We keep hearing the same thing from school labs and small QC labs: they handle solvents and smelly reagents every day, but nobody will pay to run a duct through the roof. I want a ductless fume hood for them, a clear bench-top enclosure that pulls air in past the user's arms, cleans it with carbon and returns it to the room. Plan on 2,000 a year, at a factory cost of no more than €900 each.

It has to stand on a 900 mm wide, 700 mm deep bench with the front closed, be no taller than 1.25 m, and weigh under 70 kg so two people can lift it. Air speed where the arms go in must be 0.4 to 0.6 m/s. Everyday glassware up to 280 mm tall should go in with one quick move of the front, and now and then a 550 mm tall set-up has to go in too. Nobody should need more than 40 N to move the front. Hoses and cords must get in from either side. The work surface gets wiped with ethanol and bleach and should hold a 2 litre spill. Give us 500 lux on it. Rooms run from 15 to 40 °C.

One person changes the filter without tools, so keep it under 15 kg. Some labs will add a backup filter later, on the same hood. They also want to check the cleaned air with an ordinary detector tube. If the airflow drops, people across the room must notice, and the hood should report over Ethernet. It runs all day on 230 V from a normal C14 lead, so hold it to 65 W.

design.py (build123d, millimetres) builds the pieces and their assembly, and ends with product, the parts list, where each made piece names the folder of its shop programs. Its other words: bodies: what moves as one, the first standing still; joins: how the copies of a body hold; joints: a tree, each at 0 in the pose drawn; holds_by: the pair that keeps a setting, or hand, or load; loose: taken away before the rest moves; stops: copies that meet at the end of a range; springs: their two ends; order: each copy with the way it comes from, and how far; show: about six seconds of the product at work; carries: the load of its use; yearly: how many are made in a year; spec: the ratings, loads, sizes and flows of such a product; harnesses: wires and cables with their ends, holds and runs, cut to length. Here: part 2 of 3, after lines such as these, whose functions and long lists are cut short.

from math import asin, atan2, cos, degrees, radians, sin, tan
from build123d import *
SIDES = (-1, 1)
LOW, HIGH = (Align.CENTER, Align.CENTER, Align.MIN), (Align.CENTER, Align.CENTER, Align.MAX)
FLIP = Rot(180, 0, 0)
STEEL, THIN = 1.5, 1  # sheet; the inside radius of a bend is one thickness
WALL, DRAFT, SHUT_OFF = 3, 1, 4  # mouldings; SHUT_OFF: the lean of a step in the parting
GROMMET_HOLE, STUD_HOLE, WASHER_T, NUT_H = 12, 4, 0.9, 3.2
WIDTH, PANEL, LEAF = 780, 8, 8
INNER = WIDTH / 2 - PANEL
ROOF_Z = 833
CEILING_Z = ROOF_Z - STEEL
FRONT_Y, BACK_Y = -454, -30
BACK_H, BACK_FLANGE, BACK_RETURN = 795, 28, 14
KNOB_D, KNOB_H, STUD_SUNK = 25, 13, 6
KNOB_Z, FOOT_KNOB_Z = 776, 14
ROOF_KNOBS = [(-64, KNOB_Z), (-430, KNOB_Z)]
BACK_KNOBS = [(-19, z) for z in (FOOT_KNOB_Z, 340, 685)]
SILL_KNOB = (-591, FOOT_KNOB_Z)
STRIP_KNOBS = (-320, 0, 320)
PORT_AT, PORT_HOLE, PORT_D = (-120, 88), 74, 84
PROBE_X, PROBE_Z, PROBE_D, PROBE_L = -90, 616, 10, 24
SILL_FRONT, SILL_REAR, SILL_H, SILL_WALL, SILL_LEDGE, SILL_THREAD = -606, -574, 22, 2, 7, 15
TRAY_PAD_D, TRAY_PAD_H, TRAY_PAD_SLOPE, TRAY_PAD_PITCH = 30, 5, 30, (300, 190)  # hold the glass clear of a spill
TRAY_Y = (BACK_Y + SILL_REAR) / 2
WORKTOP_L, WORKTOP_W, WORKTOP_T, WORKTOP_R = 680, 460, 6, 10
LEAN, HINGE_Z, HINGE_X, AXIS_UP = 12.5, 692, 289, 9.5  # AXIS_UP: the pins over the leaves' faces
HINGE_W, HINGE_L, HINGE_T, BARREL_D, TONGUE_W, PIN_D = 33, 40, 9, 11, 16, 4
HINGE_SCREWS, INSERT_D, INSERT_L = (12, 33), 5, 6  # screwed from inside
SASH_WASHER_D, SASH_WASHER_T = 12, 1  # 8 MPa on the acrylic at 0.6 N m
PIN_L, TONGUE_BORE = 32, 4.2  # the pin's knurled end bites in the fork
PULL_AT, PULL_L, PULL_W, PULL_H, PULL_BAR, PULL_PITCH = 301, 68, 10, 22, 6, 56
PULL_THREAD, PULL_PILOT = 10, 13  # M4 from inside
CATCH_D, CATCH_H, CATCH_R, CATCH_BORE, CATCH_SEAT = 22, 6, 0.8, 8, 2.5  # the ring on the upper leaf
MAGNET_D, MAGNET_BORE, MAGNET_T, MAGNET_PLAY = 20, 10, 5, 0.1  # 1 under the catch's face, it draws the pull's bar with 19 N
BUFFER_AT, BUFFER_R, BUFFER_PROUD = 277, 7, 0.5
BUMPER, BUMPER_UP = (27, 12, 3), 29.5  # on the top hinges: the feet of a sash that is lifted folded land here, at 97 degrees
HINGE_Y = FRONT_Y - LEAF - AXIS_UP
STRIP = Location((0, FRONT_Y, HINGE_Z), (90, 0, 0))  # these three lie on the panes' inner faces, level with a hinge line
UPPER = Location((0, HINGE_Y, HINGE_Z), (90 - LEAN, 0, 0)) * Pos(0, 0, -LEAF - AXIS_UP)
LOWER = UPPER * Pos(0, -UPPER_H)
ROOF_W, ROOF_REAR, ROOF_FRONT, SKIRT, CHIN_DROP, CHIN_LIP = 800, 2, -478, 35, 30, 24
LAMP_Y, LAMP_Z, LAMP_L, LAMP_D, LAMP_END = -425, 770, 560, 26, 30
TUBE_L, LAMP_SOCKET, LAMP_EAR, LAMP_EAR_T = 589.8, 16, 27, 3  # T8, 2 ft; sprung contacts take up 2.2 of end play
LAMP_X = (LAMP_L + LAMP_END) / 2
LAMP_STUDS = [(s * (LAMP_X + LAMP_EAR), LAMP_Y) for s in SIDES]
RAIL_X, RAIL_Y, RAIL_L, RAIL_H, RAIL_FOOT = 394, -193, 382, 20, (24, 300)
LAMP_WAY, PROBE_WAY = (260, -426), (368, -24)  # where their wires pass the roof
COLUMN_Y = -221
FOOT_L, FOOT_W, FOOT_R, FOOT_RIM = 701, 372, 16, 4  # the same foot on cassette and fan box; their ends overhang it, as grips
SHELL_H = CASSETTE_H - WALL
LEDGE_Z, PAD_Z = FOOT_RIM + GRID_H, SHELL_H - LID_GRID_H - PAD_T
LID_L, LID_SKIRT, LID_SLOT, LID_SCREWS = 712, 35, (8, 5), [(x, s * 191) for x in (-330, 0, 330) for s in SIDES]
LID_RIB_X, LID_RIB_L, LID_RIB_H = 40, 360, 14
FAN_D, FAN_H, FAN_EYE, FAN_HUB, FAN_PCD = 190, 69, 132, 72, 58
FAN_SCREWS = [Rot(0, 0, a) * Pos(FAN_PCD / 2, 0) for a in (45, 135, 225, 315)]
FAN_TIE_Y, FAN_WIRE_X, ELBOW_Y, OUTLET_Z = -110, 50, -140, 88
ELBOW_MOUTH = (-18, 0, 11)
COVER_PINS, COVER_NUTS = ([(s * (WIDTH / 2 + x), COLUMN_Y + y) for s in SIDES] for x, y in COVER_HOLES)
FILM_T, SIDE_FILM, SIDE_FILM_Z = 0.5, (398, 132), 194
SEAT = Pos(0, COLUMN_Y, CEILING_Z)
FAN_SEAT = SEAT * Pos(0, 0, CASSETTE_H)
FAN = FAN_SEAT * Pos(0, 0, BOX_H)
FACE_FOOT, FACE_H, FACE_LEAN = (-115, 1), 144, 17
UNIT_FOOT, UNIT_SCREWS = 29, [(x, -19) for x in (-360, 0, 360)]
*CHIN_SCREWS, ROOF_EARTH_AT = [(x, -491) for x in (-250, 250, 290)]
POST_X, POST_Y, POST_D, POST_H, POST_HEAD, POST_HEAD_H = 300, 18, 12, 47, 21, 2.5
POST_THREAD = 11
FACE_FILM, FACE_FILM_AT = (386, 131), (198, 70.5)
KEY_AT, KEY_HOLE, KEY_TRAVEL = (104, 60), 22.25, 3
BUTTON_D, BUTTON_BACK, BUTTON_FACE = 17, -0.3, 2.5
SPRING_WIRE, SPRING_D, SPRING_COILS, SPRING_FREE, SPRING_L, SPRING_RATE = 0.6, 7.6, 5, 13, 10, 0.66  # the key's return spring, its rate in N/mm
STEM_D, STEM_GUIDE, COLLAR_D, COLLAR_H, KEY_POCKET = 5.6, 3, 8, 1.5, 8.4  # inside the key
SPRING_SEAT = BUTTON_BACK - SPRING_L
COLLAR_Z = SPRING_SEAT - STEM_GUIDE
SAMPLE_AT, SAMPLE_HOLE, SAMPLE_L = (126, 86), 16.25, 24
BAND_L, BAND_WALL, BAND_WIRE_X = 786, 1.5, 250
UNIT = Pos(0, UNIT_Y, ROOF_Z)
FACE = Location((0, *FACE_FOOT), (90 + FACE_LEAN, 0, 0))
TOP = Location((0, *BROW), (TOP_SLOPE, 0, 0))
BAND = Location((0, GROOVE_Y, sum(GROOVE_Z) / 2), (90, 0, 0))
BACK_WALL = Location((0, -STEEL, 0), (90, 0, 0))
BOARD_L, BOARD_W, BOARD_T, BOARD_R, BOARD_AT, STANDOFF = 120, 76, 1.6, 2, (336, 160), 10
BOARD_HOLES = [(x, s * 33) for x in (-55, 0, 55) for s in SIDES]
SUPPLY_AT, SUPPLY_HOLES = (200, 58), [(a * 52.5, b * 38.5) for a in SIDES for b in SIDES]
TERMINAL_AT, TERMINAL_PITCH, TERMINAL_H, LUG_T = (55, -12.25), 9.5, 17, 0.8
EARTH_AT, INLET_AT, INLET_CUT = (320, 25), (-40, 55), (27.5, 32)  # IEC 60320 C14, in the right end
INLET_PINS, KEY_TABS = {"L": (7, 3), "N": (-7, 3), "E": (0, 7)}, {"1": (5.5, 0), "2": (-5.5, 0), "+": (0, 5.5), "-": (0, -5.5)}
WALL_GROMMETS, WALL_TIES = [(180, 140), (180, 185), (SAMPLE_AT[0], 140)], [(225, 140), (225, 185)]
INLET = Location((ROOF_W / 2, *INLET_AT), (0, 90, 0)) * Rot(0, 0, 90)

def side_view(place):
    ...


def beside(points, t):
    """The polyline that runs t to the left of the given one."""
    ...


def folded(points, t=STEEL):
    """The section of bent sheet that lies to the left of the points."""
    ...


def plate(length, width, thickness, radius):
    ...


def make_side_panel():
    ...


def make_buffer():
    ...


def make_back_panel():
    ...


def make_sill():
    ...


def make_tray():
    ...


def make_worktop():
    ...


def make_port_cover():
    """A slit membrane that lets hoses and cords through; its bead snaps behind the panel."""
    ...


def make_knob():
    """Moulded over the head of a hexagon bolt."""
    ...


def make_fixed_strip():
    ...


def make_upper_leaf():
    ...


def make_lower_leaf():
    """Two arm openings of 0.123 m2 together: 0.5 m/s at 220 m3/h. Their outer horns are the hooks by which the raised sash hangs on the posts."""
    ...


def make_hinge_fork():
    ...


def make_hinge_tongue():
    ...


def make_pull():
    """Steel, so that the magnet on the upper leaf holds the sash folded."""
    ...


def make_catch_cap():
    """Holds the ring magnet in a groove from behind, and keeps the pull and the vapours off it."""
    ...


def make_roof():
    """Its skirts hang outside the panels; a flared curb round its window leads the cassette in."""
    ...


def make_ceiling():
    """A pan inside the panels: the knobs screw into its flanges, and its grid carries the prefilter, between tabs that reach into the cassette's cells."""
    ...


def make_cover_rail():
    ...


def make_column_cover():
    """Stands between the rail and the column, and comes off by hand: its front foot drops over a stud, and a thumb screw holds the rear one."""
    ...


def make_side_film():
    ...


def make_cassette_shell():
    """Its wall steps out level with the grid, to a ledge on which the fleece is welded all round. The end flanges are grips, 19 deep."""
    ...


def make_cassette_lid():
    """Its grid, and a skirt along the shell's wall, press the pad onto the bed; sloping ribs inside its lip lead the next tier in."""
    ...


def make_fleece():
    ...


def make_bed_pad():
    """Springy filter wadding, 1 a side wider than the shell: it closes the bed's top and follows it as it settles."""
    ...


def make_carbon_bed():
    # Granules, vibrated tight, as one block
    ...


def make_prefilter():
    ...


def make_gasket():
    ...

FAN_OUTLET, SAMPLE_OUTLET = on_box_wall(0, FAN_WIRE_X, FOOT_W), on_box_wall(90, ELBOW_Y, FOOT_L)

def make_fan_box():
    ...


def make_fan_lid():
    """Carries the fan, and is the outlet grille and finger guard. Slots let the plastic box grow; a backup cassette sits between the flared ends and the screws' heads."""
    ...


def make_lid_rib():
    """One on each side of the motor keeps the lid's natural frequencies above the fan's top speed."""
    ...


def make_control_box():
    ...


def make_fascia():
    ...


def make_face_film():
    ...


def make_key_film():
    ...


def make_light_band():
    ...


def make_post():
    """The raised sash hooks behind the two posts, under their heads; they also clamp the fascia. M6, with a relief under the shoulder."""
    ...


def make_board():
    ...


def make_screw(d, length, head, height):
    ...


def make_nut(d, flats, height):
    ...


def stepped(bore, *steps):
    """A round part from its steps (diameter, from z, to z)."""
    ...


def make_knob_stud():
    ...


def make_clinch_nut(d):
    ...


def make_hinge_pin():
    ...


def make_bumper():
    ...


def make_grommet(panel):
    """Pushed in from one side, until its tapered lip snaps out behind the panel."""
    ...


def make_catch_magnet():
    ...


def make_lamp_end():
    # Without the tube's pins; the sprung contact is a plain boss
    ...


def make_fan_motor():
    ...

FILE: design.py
def make_fan_wheel():
    """Seven backward-curved blades between a back disc and a shroud."""
    curve = RadiusArc((FAN_EYE / 2 + 3, 0), Vector(FAN_D / 2 - 2, 0).rotate(Axis.Z, -38), 80)
    with BuildSketch() as blade:
        SlotArc(curve.edge(), 2)
    with BuildPart() as wheel:
        with BuildSketch(Plane.XY.offset(-58)):
            for k in range(7):
                add(blade.sketch, rotation=360 * k / 7)
        extrude(amount=38, dir=(0, 0, 1))
        add(stepped(0, (FAN_D, -20, -18), (FAN_HUB, -50, -20)))
        add(stepped(FAN_EYE, (FAN_D, -60, -58), (FAN_EYE + 4, -FAN_H, -60)))
        Cylinder(6.05, 40, align=HIGH, mode=Mode.SUBTRACT)
    return wheel.part


def make_supply():
    # Without its terminal screws and their clear cover
    with BuildPart() as supply:
        Box(129, 97, 1.5, align=LOW)
        with Locations((-8.5, 0)):
            Box(112, 97, 30, align=LOW)
            with Locations((0, 0, 30)), GridLocations(12, 12, 8, 7):
                Hole(3, 2)
        with Locations(TERMINAL_AT):  # seven screw terminals between barriers
            Box(15, 68, TERMINAL_H, align=LOW)
            with GridLocations(0, TERMINAL_PITCH, 1, 8):
                Box(15, 1.5, 25, align=LOW)
        with Locations(SUPPLY_HOLES):
            Cylinder(1.5, 3, align=LOW, mode=Mode.SUBTRACT)
    return supply.part


def make_inlet():
    w, h = INLET_CUT
    with BuildPart() as inlet:
        add(plate(31, 36, 3, 2))
        with Locations(FLIP):
            add(plate(w - 0.4, h - 0.4, 24, 2.3))
        with BuildSketch(Plane.XY.offset(3)):
            Polygon((-12.3, -3.3), (12.3, -3.3), (12.3, 8.3), (7.3, 13.3), (-7.3, 13.3), (-12.3, 8.3), align=None)
        extrude(amount=-16.5, mode=Mode.SUBTRACT)
        for pin, at in INLET_PINS.items():  # pins and tabs; earth makes first
            with Locations((*at, -14)):
                Box(2, 4, 15.5 if pin == "E" else 12.5, align=LOW)
                Box(0.8, 6.3, 18, align=HIGH)
        with BuildSketch(Plane.XZ):  # snaps
            Polygon((w / 2 - 0.5, -STEEL - 0.1), (w / 2 - 0.5, -STEEL - 7), (w / 2 + 1, -STEEL - 0.1), align=None)
            mirror(about=Plane.YZ)
        extrude(amount=4, both=True)
        with Locations((0, -10.2, 3)):  # fuse drawer
            Box(24, 8, 1, mode=Mode.SUBTRACT)
    return inlet.part


def make_key_body():
    # Barrel and switch block as one, without the contacts
    with BuildPart() as body:
        add(stepped(0, (25, 0, 2.2), (22, -16, 0), (20, -30, -16)))
        chamfer(body.edges().sort_by(Axis.Z)[-1], 0.8)
        with Locations((0, 0, 2.2)):
            CounterBoreHole(BUTTON_D / 2 + 0.1, 9.7, 0.25, 2.2 - BUTTON_BACK + KEY_TRAVEL)
        add(stepped(0, (KEY_POCKET, SPRING_SEAT, 0), (STEM_D + 0.2, COLLAR_Z, SPRING_SEAT),
                    (KEY_POCKET, COLLAR_Z - COLLAR_H - KEY_TRAVEL - 0.5, COLLAR_Z)), mode=Mode.SUBTRACT)
        with Locations([(*at, -30) for at in KEY_TABS.values()]):
            Box(0.5, 2.8, 7, align=HIGH)
    return body.part


def make_key_button():
    """Its stem guides the return spring, and its collar bears the preload behind the spring's seat."""
    return stepped(0, (BUTTON_D, BUTTON_BACK, BUTTON_FACE), (STEM_D, COLLAR_Z, BUTTON_BACK), (COLLAR_D, COLLAR_Z - COLLAR_H, COLLAR_Z))


def make_key_spring():
    return stepped(SPRING_D - 2 * SPRING_WIRE, (SPRING_D, 0, SPRING_L))


def make_key_nut():
    with BuildPart() as nut:
        with Locations((0, 0, -5)):
            add(make_nut(22.08, 25, 3))
    return nut.part


def make_sampling_port():
    """A detector tube is pushed in here to test the air behind the carbon; its valve shuts flush with the face."""
    with BuildPart() as port:
        add(stepped(0, (20, 0, 1.5), (16, -12, 0), (10, -SAMPLE_L, -12)))
        chamfer(port.edges().sort_by(Axis.Z)[-1], 0.4)
        add(stepped(6.4, (7, 0, 1.5)), mode=Mode.SUBTRACT)
        add(stepped(0, (4, -SAMPLE_L, -10)), mode=Mode.SUBTRACT)
    return port.part


def make_sampling_elbow():
    reach, _, height = ELBOW_MOUTH
    with BuildPart() as elbow:
        add(make_nut(0, 15, 4))
        add(stepped(0, (12, -10, 0), (11, 4, height + 6)))
        with Locations(Location(ELBOW_MOUTH, (0, 90, 0))):
            Cylinder(5, -reach, align=LOW)
            Cylinder(2, -reach, align=LOW, mode=Mode.SUBTRACT)
        add(stepped(0, (3, -10, height)), mode=Mode.SUBTRACT)
    return elbow.part


# The user's ware: outlines as (radius, height), the level of the liquid, and the place on the worktop
FLASK = [(0, 0), (34, 0), (41, 14), (17, 82), (17, 116), (20, 120)], 52, (124, -238)
JAR = [(0, 0), (35, 0), (37, 4), (37, 280), (40, 285)], 188, (260, -182)
BEAKER = [(0, 0), (31, 0), (35, 5), (35, 104), (39, 110)], 36, (200, -370)


def make_vessel(outline):
    with BuildPart() as vessel:
        with BuildSketch(Plane.XZ):
            add(folded(outline, 2))
        revolve(axis=Axis.Z)
    return vessel.part


def make_liquid(outline, level):
    with BuildPart() as liquid:
        with BuildSketch(Plane.XZ):
            Polygon(*beside(outline, 2), (0, outline[-1][1]), align=None)
            add(folded(outline, 2), mode=Mode.SUBTRACT)
        revolve(axis=Axis.Z)
        split(bisect_by=Plane.XY.offset(level), keep=Keep.BOTTOM)
    return liquid.part.solids().sort_by(SortBy.VOLUME)[-1]


# Places of the copies

def on_side(s, y, z):
    return Location((s * WIDTH / 2, y, z), (0, s * 90, 0))


def under(place, depth):
    return place * Pos(0, 0, -depth) * FLIP


ROOF = Pos(0, 0, ROOF_Z)
BACK = Location((0, BACK_Y, BACK_H / 2), (90, 0, 0))
PROBE = Location((PROBE_X, BACK_Y, PROBE_Z), (90, 0, 0))
PANELS = [Plane.YZ.offset(x).location for x in (-WIDTH / 2, INNER)]
ENDS = [Rot(0, 0, 180), Rot(0, 0, 0)]
COVERS = [ROOF * Pos(0, COLUMN_Y) * end * Pos(WIDTH / 2, 0) for end in ENDS]
BACK_FIXINGS = [on_side(s, *at) for s in SIDES for at in BACK_KNOBS]
ROOF_FIXINGS = [on_side(s, *at) for s in SIDES for at in ROOF_KNOBS]
STRIP_FIXINGS = [STRIP * Pos(x, KNOB_Z - HINGE_Z, LEAF) for x in STRIP_KNOBS]
KNOBS = BACK_FIXINGS + [on_side(s, *SILL_KNOB) for s in SIDES] + ROOF_FIXINGS + STRIP_FIXINGS
FORKS = [pane_at * Pos(s * HINGE_X, 0, LEAF) for pane_at in (STRIP, LOWER) for s in SIDES]
TONGUES = [pane_at * Pos(s * HINGE_X, 0, LEAF) * Rot(0, 0, 180) for pane_at in (UPPER, LOWER) for s in SIDES]
HINGE_FIXINGS = [leaf * Pos(0, y) for leaf in FORKS + TONGUES for y in HINGE_SCREWS]
PULL = LOWER * Pos(0, -PULL_AT, LEAF)
PULL_FIXINGS = [PULL * Pos(s * PULL_PITCH / 2, 0) for s in SIDES]
CATCH = LOWER * Pos(0, PULL_AT, LEAF)
LAMP_FIXINGS = [Pos(x, y, CEILING_Z) * FLIP for x, y in LAMP_STUDS]
ELBOW = FAN_SEAT * SAMPLE_OUTLET
WALL_FACE = UNIT * BACK_WALL
BOARD = WALL_FACE * Pos(*BOARD_AT, STANDOFF - STEEL)
SUPPLY = WALL_FACE * Pos(SUPPLY_AT)
EARTH, ROOF_EARTH = WALL_FACE * Pos(EARTH_AT), ROOF * Pos(*ROOF_EARTH_AT, STEEL - CHIN_DROP)
BOND = EARTH * Pos(0, 0, LUG_T + WASHER_T + NUT_H)  # the incoming earth has the first nut to itself
EARTH_FIXINGS = [place * Pos(0, 0, lugs * LUG_T) for place, lugs in ((EARTH, 1), (BOND, 2), (ROOF_EARTH, 1))]
KEY, SAMPLE = UNIT * FACE * Pos(KEY_AT), UNIT * FACE * Pos(SAMPLE_AT)
POSTS = [UNIT * TOP * Pos(s * POST_X, POST_Y) for s in SIDES]
UNIT_FIXINGS = [UNIT * Pos(x, y, STEEL) for x, y in UNIT_SCREWS]
CHIN_FIXINGS = [ROOF * Pos(x, y, -CHIN_DROP - WALL) * FLIP for x, y in CHIN_SCREWS]
WORK_Z = WALL + TRAY_PAD_H + WORKTOP_T

if __name__ == "__main__":
    side_panel, buffer, port_cover, knob, knob_stud = make_side_panel(), make_buffer(), make_port_cover(), make_knob(), make_knob_stud()
    fork, tongue, rail, cover, side_film = make_hinge_fork(), make_hinge_tongue(), make_cover_rail(), make_column_cover(), make_side_film()
    gasket, lid_rib, post, lamp_end, bumper = make_gasket(), make_lid_rib(), make_post(), make_lamp_end(), make_bumper()
    nut_m6, nut_m4, sheet_grommet, wall_grommet = make_clinch_nut(6), make_clinch_nut(4), make_grommet(STEEL), make_grommet(WALL)
    screw_m4x8, screw_m4x10, screw_m4x14, screw_m4x16, screw_m4x20 = (make_screw(4, length, 7.6, 2.2) for length in (8, 10, 14, 16, 20))
    screw_m3x6, hinge_pin, lock_washer = make_screw(3, 6, 5.6, 2.4), make_hinge_pin(), stepped(4.1, (7.6, 0, WASHER_T))
    stud, lock_nut, sash_washer = stepped(0, (4, 0, 12)), make_nut(4, 7, 5), stepped(4.3, (SASH_WASHER_D, 0, SASH_WASHER_T))
    assembly = Compound(children=[
        *[place * side_panel for place in PANELS],  # Side panel
        *[place * Location(side_view(UPPER * Pos(0, -BUFFER_AT)), -LEAN) * buffer for place in PANELS],  # Buffer
        *[on_side(s, *PORT_AT) * port_cover for s in SIDES],  # Port cover
        BACK * make_back_panel(),  # Back panel-1
        PROBE * stepped(5, (12, 0, 2.5), (PROBE_D, -PROBE_L, 0)),  # Anemometer-1
        under(PROBE, THIN) * make_nut(PROBE_D, 16, 5),  # Probe nut-1
        Pos(0, SILL_KNOB[0]) * make_sill(),  # Sill-1
        Pos(0, TRAY_Y) * make_tray(),  # Spill tray-1
        Pos(0, TRAY_Y, WALL + TRAY_PAD_H) * make_worktop(),  # Worktop-1
        *[place * knob for place in KNOBS],  # Knob
        *[place * Pos(0, 0, STUD_SUNK) * knob_stud for place in KNOBS],  # Knob stud
        *[under(place, PANEL + THIN) * nut_m6 for place in BACK_FIXINGS],  # Clinch nut M6
        *[under(place, PANEL + STEEL) * nut_m6 for place in ROOF_FIXINGS],  # Clinch nut M6
        *[under(place, LEAF + STEEL) * nut_m6 for place in STRIP_FIXINGS],  # Clinch nut M6
        *[under(place, WALL + STEEL) * nut_m6 for place in POSTS],  # Clinch nut M6
        STRIP * make_fixed_strip(),  # Fixed strip-1
        UPPER * make_upper_leaf(),  # Upper leaf-1
        LOWER * make_lower_leaf(),  # Lower leaf-1
        *[place * fork for place in FORKS],  # Hinge fork
        *[place * tongue for place in TONGUES],  # Hinge tongue
        *[place * Location((PIN_L / 2, 0, AXIS_UP), (0, 90, 0)) * hinge_pin for place in FORKS],  # Hinge pin
        *[place * FLIP * stepped(4, (INSERT_D, -INSERT_L, 0)) for place in HINGE_FIXINGS],  # Hinge insert
        *[under(place, LEAF) * sash_washer for place in (*HINGE_FIXINGS, *PULL_FIXINGS, CATCH)],  # Sash washer
        *[under(place, LEAF + SASH_WASHER_T) * screw_m4x14 for place in HINGE_FIXINGS],  # Hinge screw
        *[place * Pos(0, BUMPER_UP, HINGE_T) * bumper for place in FORKS[:2]],  # Bumper
        PULL * make_pull(),  # Pull-1
        *[under(place, LEAF + SASH_WASHER_T) * screw_m4x16 for place in PULL_FIXINGS],  # Pull screw
        CATCH * make_catch_cap(),  # Catch cap-1
        CATCH * Pos(0, 0, MAGNET_PLAY) * make_catch_magnet(),  # Catch magnet-1
        CATCH * Pos(0, 0, CATCH_SEAT) * screw_m4x20,  # Catch screw-1
        under(CATCH, LEAF + SASH_WASHER_T) * lock_nut,  # Lock nut-1
        ROOF * make_roof(),  # Roof-1
        Pos(0, 0, CEILING_Z) * make_ceiling(),  # Ceiling-1
        *[ROOF * Pos(0, RAIL_Y) * end * Pos(RAIL_X, 0) * rail for end in ENDS],  # Cover rail
        *[under(place, 2 * STEEL) * nut_m4 for place in UNIT_FIXINGS],  # Clinch nut M4
        *[under(place, WALL + STEEL) * nut_m4 for place in CHIN_FIXINGS],  # Clinch nut M4
        *[under(ROOF * Pos(at), STEEL) * nut_m4 for at in COVER_NUTS],  # Clinch nut M4
        Location((0, LAMP_Y, LAMP_Z), (0, 90, 0)) * stepped(0, (LAMP_D, -TUBE_L / 2, TUBE_L / 2)),  # Lamp tube-1
        *[Pos(0, LAMP_Y, LAMP_Z) * end * Pos(LAMP_X, 0) * lamp_end for end in ENDS],  # Lamp end
        *[place * stud for place in LAMP_FIXINGS],  # Clinch stud
        *[Pos(x, y, CEILING_Z) * stud for x, y in COVER_PINS],  # Clinch stud
        *[place * Pos(0, 0, STEEL + LAMP_EAR_T) * lock_nut for place in LAMP_FIXINGS],  # Lock nut
        ROOF * Pos(LAMP_WAY) * wall_grommet,  # Thick grommet-1
        ROOF * Pos(PROBE_WAY) * sheet_grommet,  # Grommet-1
        SEAT * make_prefilter(),  # Prefilter-1
        SEAT * make_cassette_shell(),  # Cassette shell-1
        SEAT * Pos(0, 0, SHELL_H) * make_cassette_lid(),  # Cassette lid-1
        SEAT * Pos(0, 0, LEDGE_Z) * make_fleece(),  # Fleece-1
        SEAT * Pos(0, 0, PAD_Z) * make_bed_pad(),  # Bed pad-1
        SEAT * make_carbon_bed(),  # Carbon filter bed-1
        *[place * Pos(0, 0, FOOT_RIM) * gasket for place in (SEAT, FAN_SEAT)],  # Gasket
        FAN_SEAT * make_fan_box(),  # Fan box-1
        FAN_SEAT * FAN_OUTLET * wall_grommet,  # Thick grommet-2
        ELBOW * make_sampling_elbow(),  # Sampling elbow-1
        under(ELBOW, WALL) * make_nut(12, 15, 2.5),  # Elbow nut-1
        FAN * Pos(0, 0, STEEL) * make_fan_lid(),  # Fan lid-1
        *[FAN * end * Pos(LID_RIB_X, 0) * lid_rib for end in ENDS],  # Lid rib
        *[FAN * Pos(x, y, STEEL) * make_screw(3.5, 13, 6.6, 2.9) for x, y in LID_SCREWS],  # Lid screw
        FAN * make_fan_motor(),  # Fan motor-1
        FAN * make_fan_wheel(),  # Fan wheel-1
        *[FAN * place * Pos(0, 0, STEEL) * lock_washer for place in FAN_SCREWS],  # Lock washer
        *[FAN * place * Pos(0, 0, STEEL + WASHER_T) * screw_m4x8 for place in FAN_SCREWS],  # Screw M4x8
        *[place * cover for place in COVERS],  # Column cover
        *[place * Plane.YZ.location * Pos(0, SIDE_FILM_Z) * side_film for place in COVERS],  # Side film
        UNIT * make_control_box(),  # Control box-1
        *[place * screw_m4x8 for place in UNIT_FIXINGS],  # Screw M4x8
        *[ROOF * Pos(x, y, THIN) * stepped(0, (4, -8, 0), (8, 0, 4), (11, 4, 12)) for x, y in COVER_NUTS],  # Thumb screw
        *[WALL_FACE * Pos(at) * sheet_grommet for at in WALL_GROMMETS],  # Grommet
        BOARD * make_board(),  # Control board-1
        *[BOARD * Pos(x, y, -STANDOFF) * stepped(3, (4.2, 0, STANDOFF)) for x, y in BOARD_HOLES],  # Standoff
        *[BOARD * Pos(x, y, BOARD_T) * screw_m3x6 for x, y in BOARD_HOLES],  # Board screw
        SUPPLY * make_supply(),  # Power supply-1
        *[under(SUPPLY * Pos(at), STEEL) * stepped(3.2, (7, 0, 0.5)) for at in SUPPLY_HOLES],  # Supply washer
        *[under(SUPPLY * Pos(at), STEEL + 0.5) * make_screw(3, 4, 5.6, 2.4) for at in SUPPLY_HOLES],  # Supply screw
        UNIT * INLET * make_inlet(),  # Mains inlet-1
        *[place * Pos(0, 0, -STEEL) * stepped(0, (4, 0, 15)) for place in (EARTH, ROOF_EARTH)],  # Earth stud
        *[place * lock_washer for place in EARTH_FIXINGS],  # Lock washer
        *[place * Pos(0, 0, WASHER_T) * make_nut(4, 7, NUT_H) for place in EARTH_FIXINGS],  # Nut M4
        UNIT * make_fascia(),  # Fascia-1
        *[place * screw_m4x10 for place in CHIN_FIXINGS],  # Screw M4x10
        *[place * post for place in POSTS],  # Post
        UNIT * FACE * Pos(-FACE_FILM_AT[0], FACE_FILM_AT[1]) * make_face_film(),  # Face film-1
        UNIT * FACE * Pos(FACE_FILM_AT) * make_key_film(),  # Key film-1
        UNIT * BAND * plate(BAND_L - 16, 10, 2, 1),  # LED strip-1
        UNIT * BAND * make_light_band(),  # Light band-1
        KEY * make_key_body(),  # Key body-1
        KEY * make_key_button(),  # Key button-1
        KEY * Pos(0, 0, SPRING_SEAT) * make_key_spring(),  # Key spring-1
        KEY * Pos(0, 0, 2 - WALL) * make_key_nut(),  # Key nut-1
        SAMPLE * make_sampling_port(),  # Sampling port-1
        under(SAMPLE, WALL) * make_nut(16, 19, 2.5),  # Port nut-1
        Pos(*FLASK[2], WORK_Z) * make_vessel(FLASK[0]),  # Flask-1
        Pos(*JAR[2], WORK_Z) * make_vessel(JAR[0]),  # Jar-1
        Pos(*BEAKER[2], WORK_Z) * make_vessel(BEAKER[0]),  # Beaker-1
        Pos(*FLASK[2], WORK_Z) * make_liquid(*FLASK[:2]),  # Red sample-1
        Pos(*JAR[2], WORK_Z) * make_liquid(*JAR[:2]),  # Blue sample-1
        Pos(*BEAKER[2], WORK_Z) * make_liquid(*BEAKER[:2]),  # Green sample-1
    ])


# The product

def copies(name, *numbers):
    return [f"{name}-{n}" for n in numbers]


def upto(name, last, first=1):
    return copies(name, *range(first, last + 1))


def made(material, finish, **more):
    return {"material": material, "finish": finish, **more}


def bought(name, material, finish, grams, **more):
    return {"bought": name, "material": material, "finish": finish, "grams": grams, **more}


def thread(male, d, pitch, z0, z1, at=(0, 0)):
    return {"male": male, "d": d, "pitch": pitch, "from": [*at, z0], "to": [*at, z1]}


def put(names, way=None, travel=40, **more):
    step = {"put": [names] if isinstance(names, str) else names, **more}
    return {**step, "from": list(way), "travel": travel} if way else step


def group(name, *steps):
    return {"group": name, "steps": list(steps)}


def normal(place):
    return place.z_axis.direction


def point(place, x=0, y=0, z=0):
    return list((place * Pos(x, y, z)).position)


UP, DOWN, LEFT, RIGHT, FRONT, REAR = (0, 0, 1), (0, 0, -1), (-1, 0, 0), (1, 0, 0), (0, -1, 0), (0, 1, 0)
DARK, BLACK, COATED = "#2e2f31 paint", "black plastic", "galvanised steel DX51D"
FAN_NAME = "backward-curved EC fan 190 mm, 24 V 48 W, 220 m3/h at 270 Pa, PWM input and tacho, IP44"
KEY_NAME = f"panel push button 22 mm, momentary, flush, 5 A, lit 24 V, 4 N, with its return spring (free length {SPRING_FREE}, {SPRING_RATE} N/mm, wire {SPRING_WIRE}, {SPRING_COILS} active coils)"
FLASK_NAME, JAR_NAME, BEAKER_NAME = (f"{ware} with dyed water" for ware in ("conical flask 250 ml", "plain cylinder 1000 ml", "beaker 250 ml"))

MADE = {
    **dict.fromkeys(("Side panel", "Fixed strip", "Upper leaf", "Lower leaf"), made("acrylic", "clear")),
    **dict.fromkeys(("Roof", "Cover rail", "Column cover", "Control box"), made(COATED, DARK)),
    "Ceiling": made(COATED, DARK, inside="white paint"),
    **dict.fromkeys(("Back panel", "Fan lid", "Lid rib"), made(COATED, "white paint")),
    **dict.fromkeys(("Hinge fork", "Hinge tongue", "Knob"), made("PA6-GF30", BLACK)),
    **dict.fromkeys(("Cassette shell", "Cassette lid"), made("PP", BLACK)),
    **dict.fromkeys(("Face film", "Key film", "Side film"), made("PET", "white plastic")),
    **dict.fromkeys(("Fleece", "Bed pad", "Prefilter"), made("felt", "white felt")),  # polypropylene non-wovens
    "Pull": made("mild steel S235", "black paint", threads=[thread(False, 4, 0.7, 0, PULL_THREAD, (s * PULL_PITCH / 2, 0)) for s in SIDES]),
    "Catch cap": made("aluminium 6061-T6", "black anodised"),
    "Buffer": made("rubber EPDM", "black rubber"),
    "Port cover": made("TPE", "black rubber"),
    "Sill": made("aluminium 6063-T6", "#1c2024 paint", threads=[{"male": False, "d": 6, "pitch": 1, "from": [s * INNER, 0, FOOT_KNOB_Z], "to": [s * (INNER - SILL_THREAD), 0, FOOT_KNOB_Z]} for s in SIDES]),
    "Spill tray": made("HDPE", BLACK),
    "Gasket": made("foam", "black foam"),
    "Fan box": made("PP", "white plastic"),
    "Fascia": made("ABS V0", "#2e2f31 plastic"),
    "Light band": made("PC", "white plastic"),
    "Post": made("aluminium 6061-T6", "black anodised", threads=[thread(True, 6, 1, -2, -POST_THREAD)]),
    "Control board": made("FR4", "green plastic"),
}
STANDARD = {
    "Knob stud": "ISO4017 M6x25", "Clinch nut M6": "CLINCH M6", "Clinch nut M4": "CLINCH M4", "Probe nut": "ISO4035 M10x1", "Nut M4": "ISO4032 M4",
    "Hinge insert": "INSERT M4x6", "Hinge screw": "ISO7380 M4x14", "Pull screw": "ISO7380 M4x16", "Catch screw": "ISO7380 M4x20", "Lock nut": "ISO10511 M4",
    "Screw M4x10": "ISO7380 M4x10", "Screw M4x8": "ISO7380 M4x8", "Lid screw": "TAPPING 3.5x13", "Standoff": "STANDOFF M3x10", "Board screw": "ISO7045 M3x6",
    "Supply screw": "ISO7045 M3x4", "Supply washer": "ISO7089 M3", "Earth stud": "STUD M4x15", "Clinch stud": "STUD M4x12",
}
UNITS = {
    "Anemometer": bought("hot-wire air velocity sensor M10, 24 V 0.5 W, 0 to 2 m/s as 0 to 10 V", "PA6", BLACK, 8, threads=[thread(True, PROBE_D, 1, 0, -12)]),
    "Worktop": bought("toughened glass pane 680 x 460 x 6, EN 12150, ground edges, white enamel fired on its underside", "glass", "#eef3f5 paint", 4690),
    "Hinge pin": bought("solid hinge pin 4 x 32, one end knurled to 4.2, A2", "stainless steel 304", "stainless steel", 3.2),
    "Sash washer": bought("large washer ISO 7093 M4, 12 x 1, A2", "stainless steel 304", "stainless steel", 0.8),
    "Bumper": bought("self-adhesive rubber bumper 27 x 12 x 3, polyurethane", "rubber PU", "black rubber", 1.1),
    "Thumb screw": bought("knurled thumb screw M4 x 8, with collar, head 11 x 12", "steel", "blackened steel", 8, threads=[thread(True, 4, 0.7, 0, -8)]),
    "Lock washer": bought("spring lock washer M4, DIN 127 B, 4.1 x 7.6 x 0.9", "spring steel", "zinc steel", 0.2),
    "Catch magnet": bought("ring magnet 20 x 10 x 5, magnetised along, neodymium", "neodymium magnet", "nickel", 8.84),
    "Lamp tube": bought("LED tube T8, 26 x 590, 24 V 10 W, 1300 lm, IP67, fed from one end", "PC", "white plastic", 180),
    "Lamp end": bought("sealed holder for a 26 tube, sprung contact, ear for M4, push-in terminals", "PC", BLACK, 35),
    "Grommet": bought("push-in rubber grommet, hole 12, bore 8, panel 1.5", "rubber", "black rubber", 1),
    "Thick grommet": bought("push-in rubber grommet, hole 12, bore 8, panel 3", "rubber", "black rubber", 1),
    "Carbon filter bed": bought("activated carbon filter granules, 16 litres", "activated carbon", BLACK, 7800),
    "Fan motor": bought(FAN_NAME, "aluminium", "black paint", 420, threads=[thread(False, 4, 0.7, 0, -8, point(place)[:2]) for place in FAN_SCREWS]),
    "Fan wheel": bought(FAN_NAME, "PA6-GF30", BLACK, 880),
    "Power supply": bought("enclosed power supply 24 V 108 W, 4.5 A, 129 x 97 x 30", "aluminium", "aluminium", 340, threads=[thread(False, 3, 0.5, 0, 2, at) for at in SUPPLY_HOLES]),  # screws may enter 2 at most
    "Mains inlet": bought("IEC appliance inlet C14, 10 A, with fuse, snap-in, 1.5 mm panel", "PA6", BLACK, 17),  # with a 5 x 20 fuse, T 2 A
    "LED strip": bought("LED strip 770 x 10, 24 V 3 W, white, self-adhesive", "silicone", "white plastic", 20),
    "Key body": bought(KEY_NAME, "stainless steel 304", "stainless steel", 29, threads=[thread(True, 22, 1, 0, -16)]),
    "Key button": bought(KEY_NAME, "stainless steel 304", "stainless steel", 5),
    "Key spring": bought(KEY_NAME, "stainless spring steel 301", "stainless steel", 0.3),
    "Key nut": bought(KEY_NAME, "nickel brass", "nickel", 5, threads=[thread(False, 22, 1, -2, -5)]),
    "Sampling port": bought("self-closing panel coupling M16x1, flat head 20, push-in for 4 mm tube", "PP", "grey plastic", 4, threads=[thread(True, 16, 1, 0, -12)]),
    "Port nut": bought("hex lock nut M16x1, 19 across flats, 2.5 high", "nickel brass", "nickel", 2.4, threads=[thread(False, 16, 1, 0, 2.5)]),
    "Sampling elbow": bought("push-in bulkhead elbow M12x1, 4 mm tube", "PP", "grey plastic", 4, threads=[thread(True, 12, 1, 0, -10)]),
    "Elbow nut": bought("hex lock nut M12x1, 15 across flats, 2.5 high", "nickel brass", "nickel", 1.7, threads=[thread(False, 12, 1, 0, 2.5)]),
    "Flask": bought(FLASK_NAME, "glass", "clear", 110, prop=True),
    "Jar": bought(JAR_NAME, "glass", "clear", 310, prop=True),
    "Beaker": bought(BEAKER_NAME, "glass", "clear", 115, prop=True),
    "Red sample": bought(FLASK_NAME, "water", "#e04a55 plastic", 170, prop=True),
    "Blue sample": bought(JAR_NAME, "water", "#8cb8e8 plastic", 720, prop=True),
    "Green sample": bought(BEAKER_NAME, "water", "#3cb82c plastic", 115, prop=True),
}

PULL_EDGE = PULL_AT - PULL_W / 2
FOLD = round(180 - degrees(atan2(PULL_H - AXIS_UP, PULL_EDGE) + asin((CATCH_H - AXIS_UP) / PULL_EDGE)), 2)  # the pull lies on the catch, past upright
CATCH_FORCE = 20  # N at the pull: the magnet's 19, and the leaf's weight
LIFT = 138.8  # the upper leaf meets the fascia; folded, the sash stops on its bumpers instead
# Wide open, the sash hangs on the posts: the lower leaf is laid over them, and slides forward until its horns catch and its pull lies on the fascia
OVER_POSTS, HOOKED = {"lift": 108, "fold": 108}, {"lift": 102, "fold": 109.9}
SASH_OUT = normal(UPPER)


def hinge_leaves(*numbers):
    """The inserts, washers and screws of these hinge leaves; the forks are 1 to 4, the tongues 5 to 8."""
    return [2 * n - k for n in numbers for k in (1, 0)]


def hinge_fittings(*numbers):
    return [copy for name in ("Hinge insert", "Sash washer", "Hinge screw") for copy in copies(name, *hinge_leaves(*numbers))]


def hinge_screws(way, *numbers):
    return [put(copies(name, *hinge_leaves(*numbers)), way) for name in ("Sash washer", "Hinge screw")]


def hinge_group(n):
    fork_way, tongue_way = normal(FORKS[n - 1]), normal(TONGUES[n - 1])
    return group(f"hinge {n}", put(f"Hinge fork-{n}"), put(copies("Hinge insert", *hinge_leaves(n)), -fork_way), put(f"Hinge tongue-{n}", tongue_way),
                 put(copies("Hinge insert", *hinge_leaves(n + 4)), -tongue_way), put(f"Hinge pin-{n}", RIGHT))


def knobs(way, *numbers):
    return put([f"@knob {n}" for n in numbers], way)


def swing(newtons, start, finish):
    """The hand's force against a leaf's weight, from its force when the leaf is level."""
    angles = (start + (finish - start) * k / 8 for k in range(9))
    return [[round(a, 1), round(newtons * sin(radians(a + LEAN)), 1)] for a in angles]


HINGE_PAIRS = [[f"Hinge pin-{n}", f"Hinge tongue-{n}"] for n in range(1, 5)]


# Wiring

def end(on, by, place, out, z=0, pins=None, **more):
    """Where wires end on a piece: at height z over place, each at its own (x, y) if there are pins."""
    spots = {"pins": {pin: point(place, *at, z) for pin, at in pins.items()}} if pins else {}
    middle = sum((Vector(at) for at in pins.values()), Vector()) / len(pins) if pins else Vector()
    return {"on": on, "by": by, "at": point(place, middle.X, middle.Y, z), "out": list(out), **spots, **more}


def terminals(**screws):
    """The supply's screws count from -3: L, N, earth, minus, minus, plus, plus."""
    return end("Power supply-1", "fork", SUPPLY * Pos(TERMINAL_AT), RIGHT, TERMINAL_H, {pin: (0, k * TERMINAL_PITCH) for pin, k in screws.items()}, row=FRONT)


def socket(ref, **more):
    return {"board": "Control board-1", "ref": ref, **more}


def tie(on, place, along):
    return {"tie": on, "at": point(place), "along": list(along)}


def tape(on, place, along):
    return {"by": "tape", "on": on, "at": point(place), "along": list(along)}


def inline(plug, out, mates, **more):
    return {"by": plug[0], "at": point(plug[1]), "out": out, "mates": mates, **more}


def through(place, first, last):
    return [point(place, z=first), point(place, z=last)]


def wires(cores, start, finish, first=(1, 1)):
    """Cores (net, size and colour, amps) from pin to pin, counted on from the first pin at each end."""
    return [[net, f"{start}.{first[0] + k}", f"{finish}.{first[1] + k}", size, amps] for k, (net, size, amps) in enumerate(cores)]


def on_top(x, height=4.5):
    """On the control box, behind the fascia, where a hand reaches the plugs."""
    return UNIT * TOP * Pos(x, 127, height - WALL)


def behind_unit(x, z):
    return point(UNIT, x, 11, z)


FAN_CORES = [("FAN_24V", "AWG22 red", 2), ("GND", "AWG22 blue", 2), ("FAN_PWM", "AWG22 yellow", 0.01), ("TACHO", "AWG22 white", 0.01)]
LAMP_CORES = [("AUX_24V", "AWG24 PTFE red", 0.42), ("LAMP", "AWG24 PTFE black", 0.42)]
PROBE_CORES = [("AUX_24V", "AWG26 brown", 0.02), ("GND", "AWG26 blue", 0.02), ("AIR", "AWG26 white", 0.02)]
FAN_PLUG, ROOF_PLUG, PROBE_PLUG = ("Micro-Fit 2x2", on_top(110)), ("Micro-Fit 2x3", on_top(300, 6)), ("Micro-Fit 3", Pos(300, BACK_Y + 6, BACK_H - 25))
ROOF_WAY, FAN_WAY, HOSE_WAY = (WALL_FACE * Pos(at) for at in WALL_GROMMETS)
ROOF_TIE, FAN_TIE = (tie("Control box-1", WALL_FACE * Pos(*at, 3), RIGHT) for at in WALL_TIES)
HARNESSES = [
    {"name": "Mains", "after": "Board screw-1",
     "ends": {"inlet": end("Mains inlet-1", "spade 6.3", UNIT * INLET, LEFT, -26, INLET_PINS), "supply": terminals(L=-3, N=-2, E=-1),
              "earth": end("Earth stud-1", "ring M4", EARTH, RIGHT), "bond": end("Earth stud-1", "ring M4", BOND, LEFT, after="Nut M4-1")},
     "runs": [{"via": ["inlet", 105, "supply"], "cover": "sleeve"}, ["inlet", 75, "earth"], ["bond", 50, "supply"]],
     "wires": [["L", "inlet.L", "supply.L", "0.75 mm2 brown", 0.5], ["N", "inlet.N", "supply.N", "0.75 mm2 blue", 0.5],
               ["PE", "inlet.E", "earth.1", "0.75 mm2 green-yellow"], ["PE", "bond.1", "supply.E", "0.75 mm2 green-yellow"]]},
    {"name": "Roof earth", "after": "Nut M4-1",
     "ends": {"box": end("Earth stud-1", "ring M4", BOND, UP, LUG_T), "roof": end("Earth stud-2", "ring M4", ROOF_EARTH, RIGHT, after="@control unit")},
     "runs": [["box", 125, "roof"]], "wires": [["PE", "box.1", "roof.1", "0.75 mm2 green-yellow"]]},
    {"name": "Supply", "after": "Board screw-1", "ends": {"supply": terminals(minus=1, plus=2), "board": socket("J1")},
     "runs": [{"via": ["supply", 100, "board"], "cover": "twisted"}],
     "wires": [["+24V", "supply.plus", "board.1", "AWG20 red", 2.5], ["GND", "supply.minus", "board.2", "AWG20 black", 2.5]]},

    {"name": "Fan lead", "after": "Lid screw-1",
     "ends": {"motor": end("Fan motor-1", "lead", FAN * Pos(0, -FAN_HUB / 2), FRONT, -4), "plug": inline(FAN_PLUG, LEFT, "Fan feed.plug", fitted_in_place=True)},
     "holds": {"lid": {**tie("Fan lid-1", FAN * Pos(0, FAN_TIE_Y, -3), FRONT), "after": "Screw M4x8-4"},
               "box": tape("Fan box-1", FAN_SEAT * FAN_OUTLET * Pos(-40, 12, 3), LEFT)},
     "runs": [{"via": ["motor", 75, "lid", 190, *through(FAN_SEAT * FAN_OUTLET, -12, 6), "box", 365, behind_unit(-40, 130), behind_unit(-70, 170), behind_unit(40, 222), "plug"], "cover": "sleeve"}],  # slack for a taller column
     "wires": wires(FAN_CORES, "motor", "plug")},
    {"name": "Fan feed", "after": "Board screw-1",
     "ends": {"plug": inline(FAN_PLUG, RIGHT, "Fan lead.plug"), "board": socket("J2", fitted_in_place=True)}, "holds": {"top": tape("Control box-1", on_top(145, 3), RIGHT), "wall": FAN_TIE},
     "runs": [{"via": ["plug", 28, "top", 150, behind_unit(180, 215), *through(FAN_WAY, -8, 6), "wall", 85, "board"], "cover": "sleeve"}], "wires": wires(FAN_CORES, "plug", "board")},
    {"name": "Roof feed", "after": "Board screw-1",
     "ends": {"plug": inline(ROOF_PLUG, LEFT, "Roof.unit"), "J3": socket("J3", fitted_in_place=True), "J4": socket("J4", fitted_in_place=True)},
     "holds": {"top": tape("Control box-1", on_top(260, 3), LEFT), "back": tape("Control box-1", UNIT * Pos(203, 3, 175), DOWN), "wall": ROOF_TIE},
     "runs": [{"via": ["plug", 34, "top", 105, behind_unit(220, 212), "back", 110, *through(ROOF_WAY, -8, 6), "wall"], "cover": "sleeve"}, ["wall", 85, "J3"], ["wall", 85, "J4"]],
     "wires": wires(LAMP_CORES, "J3", "plug") + wires(PROBE_CORES, "J4", "plug", (1, 4))},
    {"name": "Roof", "after": "Lock nut-2",  # the probe's wires stay outside the chamber
     "ends": {"probe": inline(PROBE_PLUG, RIGHT, "Probe lead.plug", fitted_in_place=True), "unit": inline(ROOF_PLUG, RIGHT, "Roof feed.plug"),
              "lamp": end("Lamp end-2", "spring", Pos(LAMP_L / 2, LAMP_Y), LEFT, LAMP_Z + 30)},
     "holds": {**{name: tape("Roof-1", ROOF * Pos(PROBE_WAY[0] - 3, COLUMN_Y + y, 2.5), FRONT) for name, y in (("rear", 145), ("middle", 0), ("front", -145))},
               "corner": tape("Roof-1", ROOF * Pos(305, -421, 2.5), LEFT), "branch": {"at": behind_unit(LAMP_WAY[0], 55), "along": UP}},
     "runs": [{"via": ["probe", 170, [PROBE_WAY[0] - 10, -8, BACK_H], *through(ROOF * Pos(PROBE_WAY), -8, 6), "rear", 146, "middle", 146, "front", 110, point(ROOF, 355, -417, 3), "corner", 85, "branch"], "cover": "sleeve"},
              {"via": ["lamp", 105, *through(ROOF * Pos(LAMP_WAY), -10, 8), "branch"], "cover": "sleeve"},
              {"via": ["branch", 250, behind_unit(345, 210), "unit"], "cover": "sleeve"}],
     "wires": wires(LAMP_CORES, "unit", "lamp") + wires(PROBE_CORES, "unit", "probe", (4, 1))},
    {"name": "Probe lead", "after": "Probe nut-1",
     "ends": {"probe": end("Anemometer-1", "lead", PROBE * Pos(0, PROBE_D / 2), UP, 5 - PROBE_L), "plug": inline(PROBE_PLUG, LEFT, "Roof.probe")},
     "holds": {"up": tape("Back panel-1", Pos(PROBE_X, BACK_Y + 3.5, 720), UP),
               **{name: tape("Back panel-1", Pos(x, BACK_Y + 3.5, BACK_H - 25), RIGHT) for name, x in (("left", 0), ("middle", 125), ("right", 250))}},
     "runs": [["probe", 102, "up", 120, "left", 126, "middle", 126, "right", 45, "plug"]], "wires": wires(PROBE_CORES, "probe", "plug")},
    {"name": "Sampling hose", "after": "@control unit",  # from the fan box, behind the carbon, to the port in the fascia
     "ends": {"box": end("Sampling elbow-1", "fitting", ELBOW * Pos(ELBOW_MOUTH), FRONT), "port": end("Sampling port-1", "fitting", SAMPLE, -normal(SAMPLE), -SAMPLE_L)},
     "runs": [["box", 430, point(FAN_SEAT, FOOT_L / 2 - 5, -FOOT_W / 2 - 12, OUTLET_Z), point(UNIT, 160, 25, 140), *through(HOSE_WAY, -8, 6), "port"]],
     "cables": [{"kind": "PU hose 4x2.5", "d": 4, "from": "box", "to": "port"}]},
    {"name": "Fascia", "after": "Port nut-1",
     "ends": {"key": end("Key body-1", "solder", KEY, -normal(KEY), -37, KEY_TABS), "band": end("LED strip-1", "lead", UNIT * BAND * Pos(BAND_WIRE_X, 0), REAR), "board": socket("J5", fitted_in_place=True)},
     "holds": {"face": tape("Fascia-1", UNIT * FACE * Pos(BAND_WIRE_X - 50, FACE_H - 30, -WALL - 2.5), RIGHT)},
     "runs": [{"via": ["key", 140, "face", 230, "board"], "cover": "sleeve"}, ["band", 115, point(UNIT * BAND, BAND_WIRE_X, 0, -15), "face"]],
     "wires": [[net, f"board.{n}", to, f"AWG24 {colour}", amps] for n, (net, to, colour, amps) in enumerate((
         ("AUX_24V", "band.1", "red", 0.13), ("BAND", "band.2", "grey", 0.13), ("AUX_24V", "key.+", "red", 0.02), ("GND", "key.-", "black", 0.02), ("KEY", "key.1", "white", 0.001), ("GND", "key.2", "black", 0.001)), 1)]},
]

product = {
    "name": "Ductless filtering fume hood, 0.8 m",
    "yearly": 2000,
    "pieces": {**{name: {"folder": name.lower().replace(" ", "_"), **piece} for name, piece in MADE.items()},
               **{name: {"bought": size} for name, size in STANDARD.items()}, **UNITS},
    "bodies": {
        "hood": ["Sill-1"],
        "upper leaf": ["Upper leaf-1", "Catch cap-1", "Catch magnet-1", "Catch screw-1", "Sash washer-19", "Lock nut-1", *copies("Hinge tongue", 1, 2), *copies("Hinge fork", 3, 4), *copies("Hinge pin", 3, 4), *hinge_fittings(3, 4, 5, 6)],
        "lower leaf": ["Lower leaf-1", "Pull-1", *upto("Pull screw", 2), *copies("Sash washer", 17, 18), *copies("Hinge tongue", 3, 4), *hinge_fittings(7, 8)],
        "wheel": ["Fan wheel-1"],
        "button": ["Key button-1"],
        "beaker": ["Beaker-1", "Green sample-1"],
    },
    "joins": [
        *[[f"Knob-{n}", f"Knob stud-{n}", "overmould"] for n in range(1, len(KNOBS) + 1)],
        *[[f"Buffer-{n}", f"Side panel-{n}", "glue"] for n in (1, 2)],
        *[[f"Port cover-{n}", f"Side panel-{n}", "snap"] for n in (1, 2)],
        *[[nut, "Back panel-1", "press"] for nut in upto("Clinch nut M6", 6)],
        *[[name, "Ceiling-1", "press"] for name in upto("Clinch nut M6", 13, 7) + upto("Clinch stud", 2)],
        *[[name, "Roof-1", "press"] for name in upto("Clinch nut M4", 7) + copies("Clinch stud", 3, 4) + ["Earth stud-2"]],
        *[[name, "Control box-1", "press"] for name in upto("Clinch nut M6", 15, 14) + upto("Standoff", 6) + ["Earth stud-1"]],
        *[[f"Hinge pin-{n}", f"Hinge fork-{n}", "press"] for n in range(1, 5)],
        *[[insert, leaf, "press"] for n, leaf in enumerate(upto("Hinge fork", 4) + upto("Hinge tongue", 4), 1) for insert in copies("Hinge insert", *hinge_leaves(n))],  # knurled and melted in
        *[[name, "Roof-1", "weld"] for name in ("Ceiling-1", "Cover rail-1", "Cover rail-2")],  # spot welds
        *[[name, "Fan lid-1", "weld"] for name in upto("Lid rib", 2)],  # spot welds
        ["Fleece-1", "Cassette shell-1", "weld"], ["Cassette lid-1", "Cassette shell-1", "weld"],  # hot plate
        *[[f"Bumper-{n}", f"Hinge fork-{n}", "glue"] for n in (1, 2)],
        ["Catch magnet-1", "Catch cap-1", "glue"],  # epoxy
        ["Gasket-1", "Cassette shell-1", "press"], ["Gasket-2", "Fan box-1", "press"],
        ["Spill tray-1", "Sill-1", "rests"], ["Worktop-1", "Spill tray-1", "rests"],  # the tray lies loose on the bench and the sill's ledge
        ["Cassette shell-1", "Ceiling-1", "rests"], ["Fan box-1", "Cassette lid-1", "rests"],
        *[[f"Side film-{n}", f"Column cover-{n}", "glue"] for n in (1, 2)],
        *[[name, "Fascia-1", "glue"] for name in ("Face film-1", "Key film-1", "LED strip-1", "Light band-1")],
        ["Mains inlet-1", "Control box-1", "snap"],
        ["Thick grommet-1", "Ceiling-1", "snap"], ["Thick grommet-2", "Fan box-1", "snap"], ["Grommet-1", "Roof-1", "snap"],
        *[[grommet, "Control box-1", "snap"] for grommet in copies("Grommet", 2, 3, 4)],
        ["Flask-1", "Worktop-1", "rests"], ["Jar-1", "Worktop-1", "rests"],
    ],
    "joints": [
        {"name": "lift", "type": "hinge", "on": "hood", "moves": "upper leaf", "at": [0, HINGE_Y, HINGE_Z], "axis": LEFT, "range": [0, LIFT], "holds_by": "hand"},  # until it is hooked on the posts
        {"name": "fold", "type": "hinge", "on": "upper leaf", "moves": "lower leaf", "at": point(LOWER, z=LEAF + AXIS_UP), "axis": LEFT, "range": [0, FOLD]},
        {"name": "fan", "type": "hinge", "on": "hood", "moves": "wheel", "at": point(FAN), "axis": UP},
        {"name": "key", "type": "slide", "on": "hood", "moves": "button", "at": point(KEY), "axis": list(-normal(KEY)), "range": [0, KEY_TRAVEL]},
        {"name": "beaker", "type": "slide", "on": "hood", "moves": "beaker", "at": [*BEAKER[2], WORK_Z], "axis": UP, "range": [0, 120], "loose": True},
    ],
    "stops": [
        {"joint": "lift", "at": 0, "between": ["Upper leaf-1", "Buffer-1"]},
        {"joint": "lift", "at": LIFT, "between": ["Upper leaf-1", "Fascia-1"]},
        {"joint": "fold", "at": 0, "between": ["Lower leaf-1", "Side panel-1"]},
        {"joint": "fold", "at": FOLD, "between": ["Pull-1", "Catch cap-1"]},
        *[{"joint": "key", "at": at, "between": ["Key button-1", "Key body-1"]} for at in (0, KEY_TRAVEL)],
    ],
    "springs": [{"copy": "Key spring-1", "from": ["hood", point(KEY, z=SPRING_SEAT)], "to": ["button", point(KEY, z=BUTTON_BACK)]}],
    "harnesses": HARNESSES,
    "order": [
        *[group(f"knob {n}", put(f"Knob stud-{n}"), put(f"Knob-{n}", normal(place))) for n, place in enumerate(KNOBS, 1)],
        *[hinge_group(n) for n in range(1, 5)],
        *[group(f"side {n}", put(f"Side panel-{n}"), put(f"Buffer-{n}", SASH_OUT), put(f"Port cover-{n}", way)) for n, way in ((1, LEFT), (2, RIGHT))],
        group("back", put("Back panel-1"), put(upto("Clinch nut M6", 3), RIGHT), put(upto("Clinch nut M6", 6, 4), LEFT), put("Anemometer-1", FRONT), put("Probe nut-1", REAR)),
        group("lamp", put("Lamp tube-1"), put("Lamp end-1", LEFT), put("Lamp end-2", RIGHT)),
        group("ceiling", put("Ceiling-1"), put(upto("Clinch stud", 2), UP)),
        group("roof", put("Roof-1"), put([*copies("Clinch stud", 3, 4), "Earth stud-2"], DOWN), put("@ceiling", DOWN, 90), put(upto("Cover rail", 2), UP),
              put(copies("Clinch nut M6", 7, 8), RIGHT), put(copies("Clinch nut M6", 9, 10), LEFT), put(upto("Clinch nut M6", 13, 11), REAR),
              put(upto("Clinch nut M4", 3) + copies("Clinch nut M4", 6, 7), DOWN), put(copies("Clinch nut M4", 4, 5), UP), put(["Thick grommet-1", "Grommet-1"], UP),
              put("@lamp", DOWN, 90), put(copies("Lock nut", 2, 3), DOWN)),
        group("catch", put("Catch cap-1"), put("Catch magnet-1", -SASH_OUT)),
        group("sash", put("Upper leaf-1"), put(["@hinge 1", "@hinge 2", "@hinge 3", "@hinge 4"], SASH_OUT), *hinge_screws(-SASH_OUT, 3, 4, 5, 6),
              put("Fixed strip-1", REAR), *hinge_screws(REAR, 1, 2), put(upto("Bumper", 2), FRONT), put("Lower leaf-1", -SASH_OUT), *hinge_screws(-SASH_OUT, 7, 8),
              put("Pull-1", SASH_OUT), put(copies("Sash washer", 17, 18), -SASH_OUT), put(upto("Pull screw", 2), -SASH_OUT),
              put("@catch", SASH_OUT), put("Catch screw-1", SASH_OUT), put("Sash washer-19", -SASH_OUT), put("Lock nut-1", -SASH_OUT)),
        group("cassette", put("Cassette shell-1"), put("Fleece-1", UP, 110), put("Carbon filter bed-1", UP, 110),  # the granules are poured in
              put("Bed pad-1", UP), put("Cassette lid-1", UP), put("Gasket-1", DOWN)),
        group("fan", put("Fan lid-1"), put(upto("Lid rib", 2), DOWN), put(["Fan motor-1", "Fan wheel-1"], DOWN, 80), put(upto("Lock washer", 4), UP), put(upto("Screw M4x8", 4), UP)),
        group("fan module", put("Fan box-1"), put("Gasket-2", DOWN), put("Thick grommet-2", FRONT), put("Sampling elbow-1", normal(ELBOW)), put("Elbow nut-1", -normal(ELBOW), 15),
              put("@fan", UP, 90), put(upto("Lid screw", 6), UP)),
        *[group(f"cover {n}", put(f"Column cover-{n}"), put(f"Side film-{n}", way)) for n, way in ((1, LEFT), (2, RIGHT))],
        group("control unit", put("Control box-1"), put(copies("Clinch nut M6", 14, 15), -normal(POSTS[0])), put([*upto("Standoff", 6), "Earth stud-1"], REAR),
              put(copies("Grommet", 2, 3, 4), FRONT), put("Mains inlet-1", RIGHT), put("Power supply-1", FRONT, 160), put(upto("Supply washer", 4), REAR), put(upto("Supply screw", 4), REAR),
              put("Control board-1", path=[[0, -2, 0], [-10, 0, 0], [0, 0, -30], [0, -150, 0]]), put(upto("Board screw", 6), FRONT),
              *[put(name, FRONT) for name in ("Lock washer-5", "Nut M4-1", "Lock washer-6", "Nut M4-2")]),
        group("fascia", put("Fascia-1"), put(["Face film-1", "Key film-1"], normal(KEY)), put("LED strip-1", FRONT), put("Light band-1", FRONT),
              put(["Key body-1", "Key button-1", "Key spring-1"], normal(KEY), 50), put("Key nut-1", -normal(KEY), 50), put("Sampling port-1", normal(KEY)), put("Port nut-1", -normal(KEY))),
        put("Sill-1"), put("Spill tray-1", UP), put("Worktop-1", UP),
        put("@side 1", LEFT), put("@side 2", RIGHT), put("@back", REAR, 60), knobs(LEFT, 1, 2, 3, 7), knobs(RIGHT, 4, 5, 6, 8),
        put("@roof", UP, 100), knobs(LEFT, 9, 10), knobs(RIGHT, 11, 12),
        *[put([f"{vessel}-1", f"{colour} sample-1"], path=[[0, 0, 40], [0, -500, 0]]) for vessel, colour in (("Jar", "Blue"), ("Flask", "Red"), ("Beaker", "Green"))],
        put("@sash", FRONT, 200), knobs(FRONT, 13, 14, 15),
        put("@control unit", path=[[0, 0, 5], [0, -80, 0]]), put(upto("Screw M4x8", 7, 5), UP, 20), put("Lock washer-7", UP, 20), put("Nut M4-3", UP, 20),
        put("@fascia", FRONT, 160), put(upto("Screw M4x10", 2), DOWN), put(upto("Post", 2), normal(POSTS[0])),
        put("Prefilter-1", UP), *[put(tier, path=[[0, 0, 25], [0, 450, 0]]) for tier in ("@cassette", "@fan module")],
        *[put(f"@cover {n}", path=[[0, 0, 25], [s * 120, 0, 0]]) for n, s in enumerate(SIDES, 1)], put(upto("Thumb screw", 2), UP, 20),
    ],
    "show": [
        {"move": {"fold": FOLD}, "seconds": 1.2}, {"move": {**OVER_POSTS, "fold": 72}, "seconds": 0.9}, {"move": OVER_POSTS, "seconds": 0.5}, {"move": HOOKED, "seconds": 0.8},
        {"move": OVER_POSTS, "seconds": 0.6}, {"move": {"lift": 0, "fold": 0}, "seconds": 1.3},
        {"move": {"key": KEY_TRAVEL}, "seconds": 0.2}, {"move": {"key": 0}, "seconds": 0.2}, {"light": True, "seconds": 0.3}, {"move": {"fan": 1440}, "seconds": 1.2, "steady": True},
    ],
    "carries": [{"on": ["Ceiling-1"], "newtons": 160}],
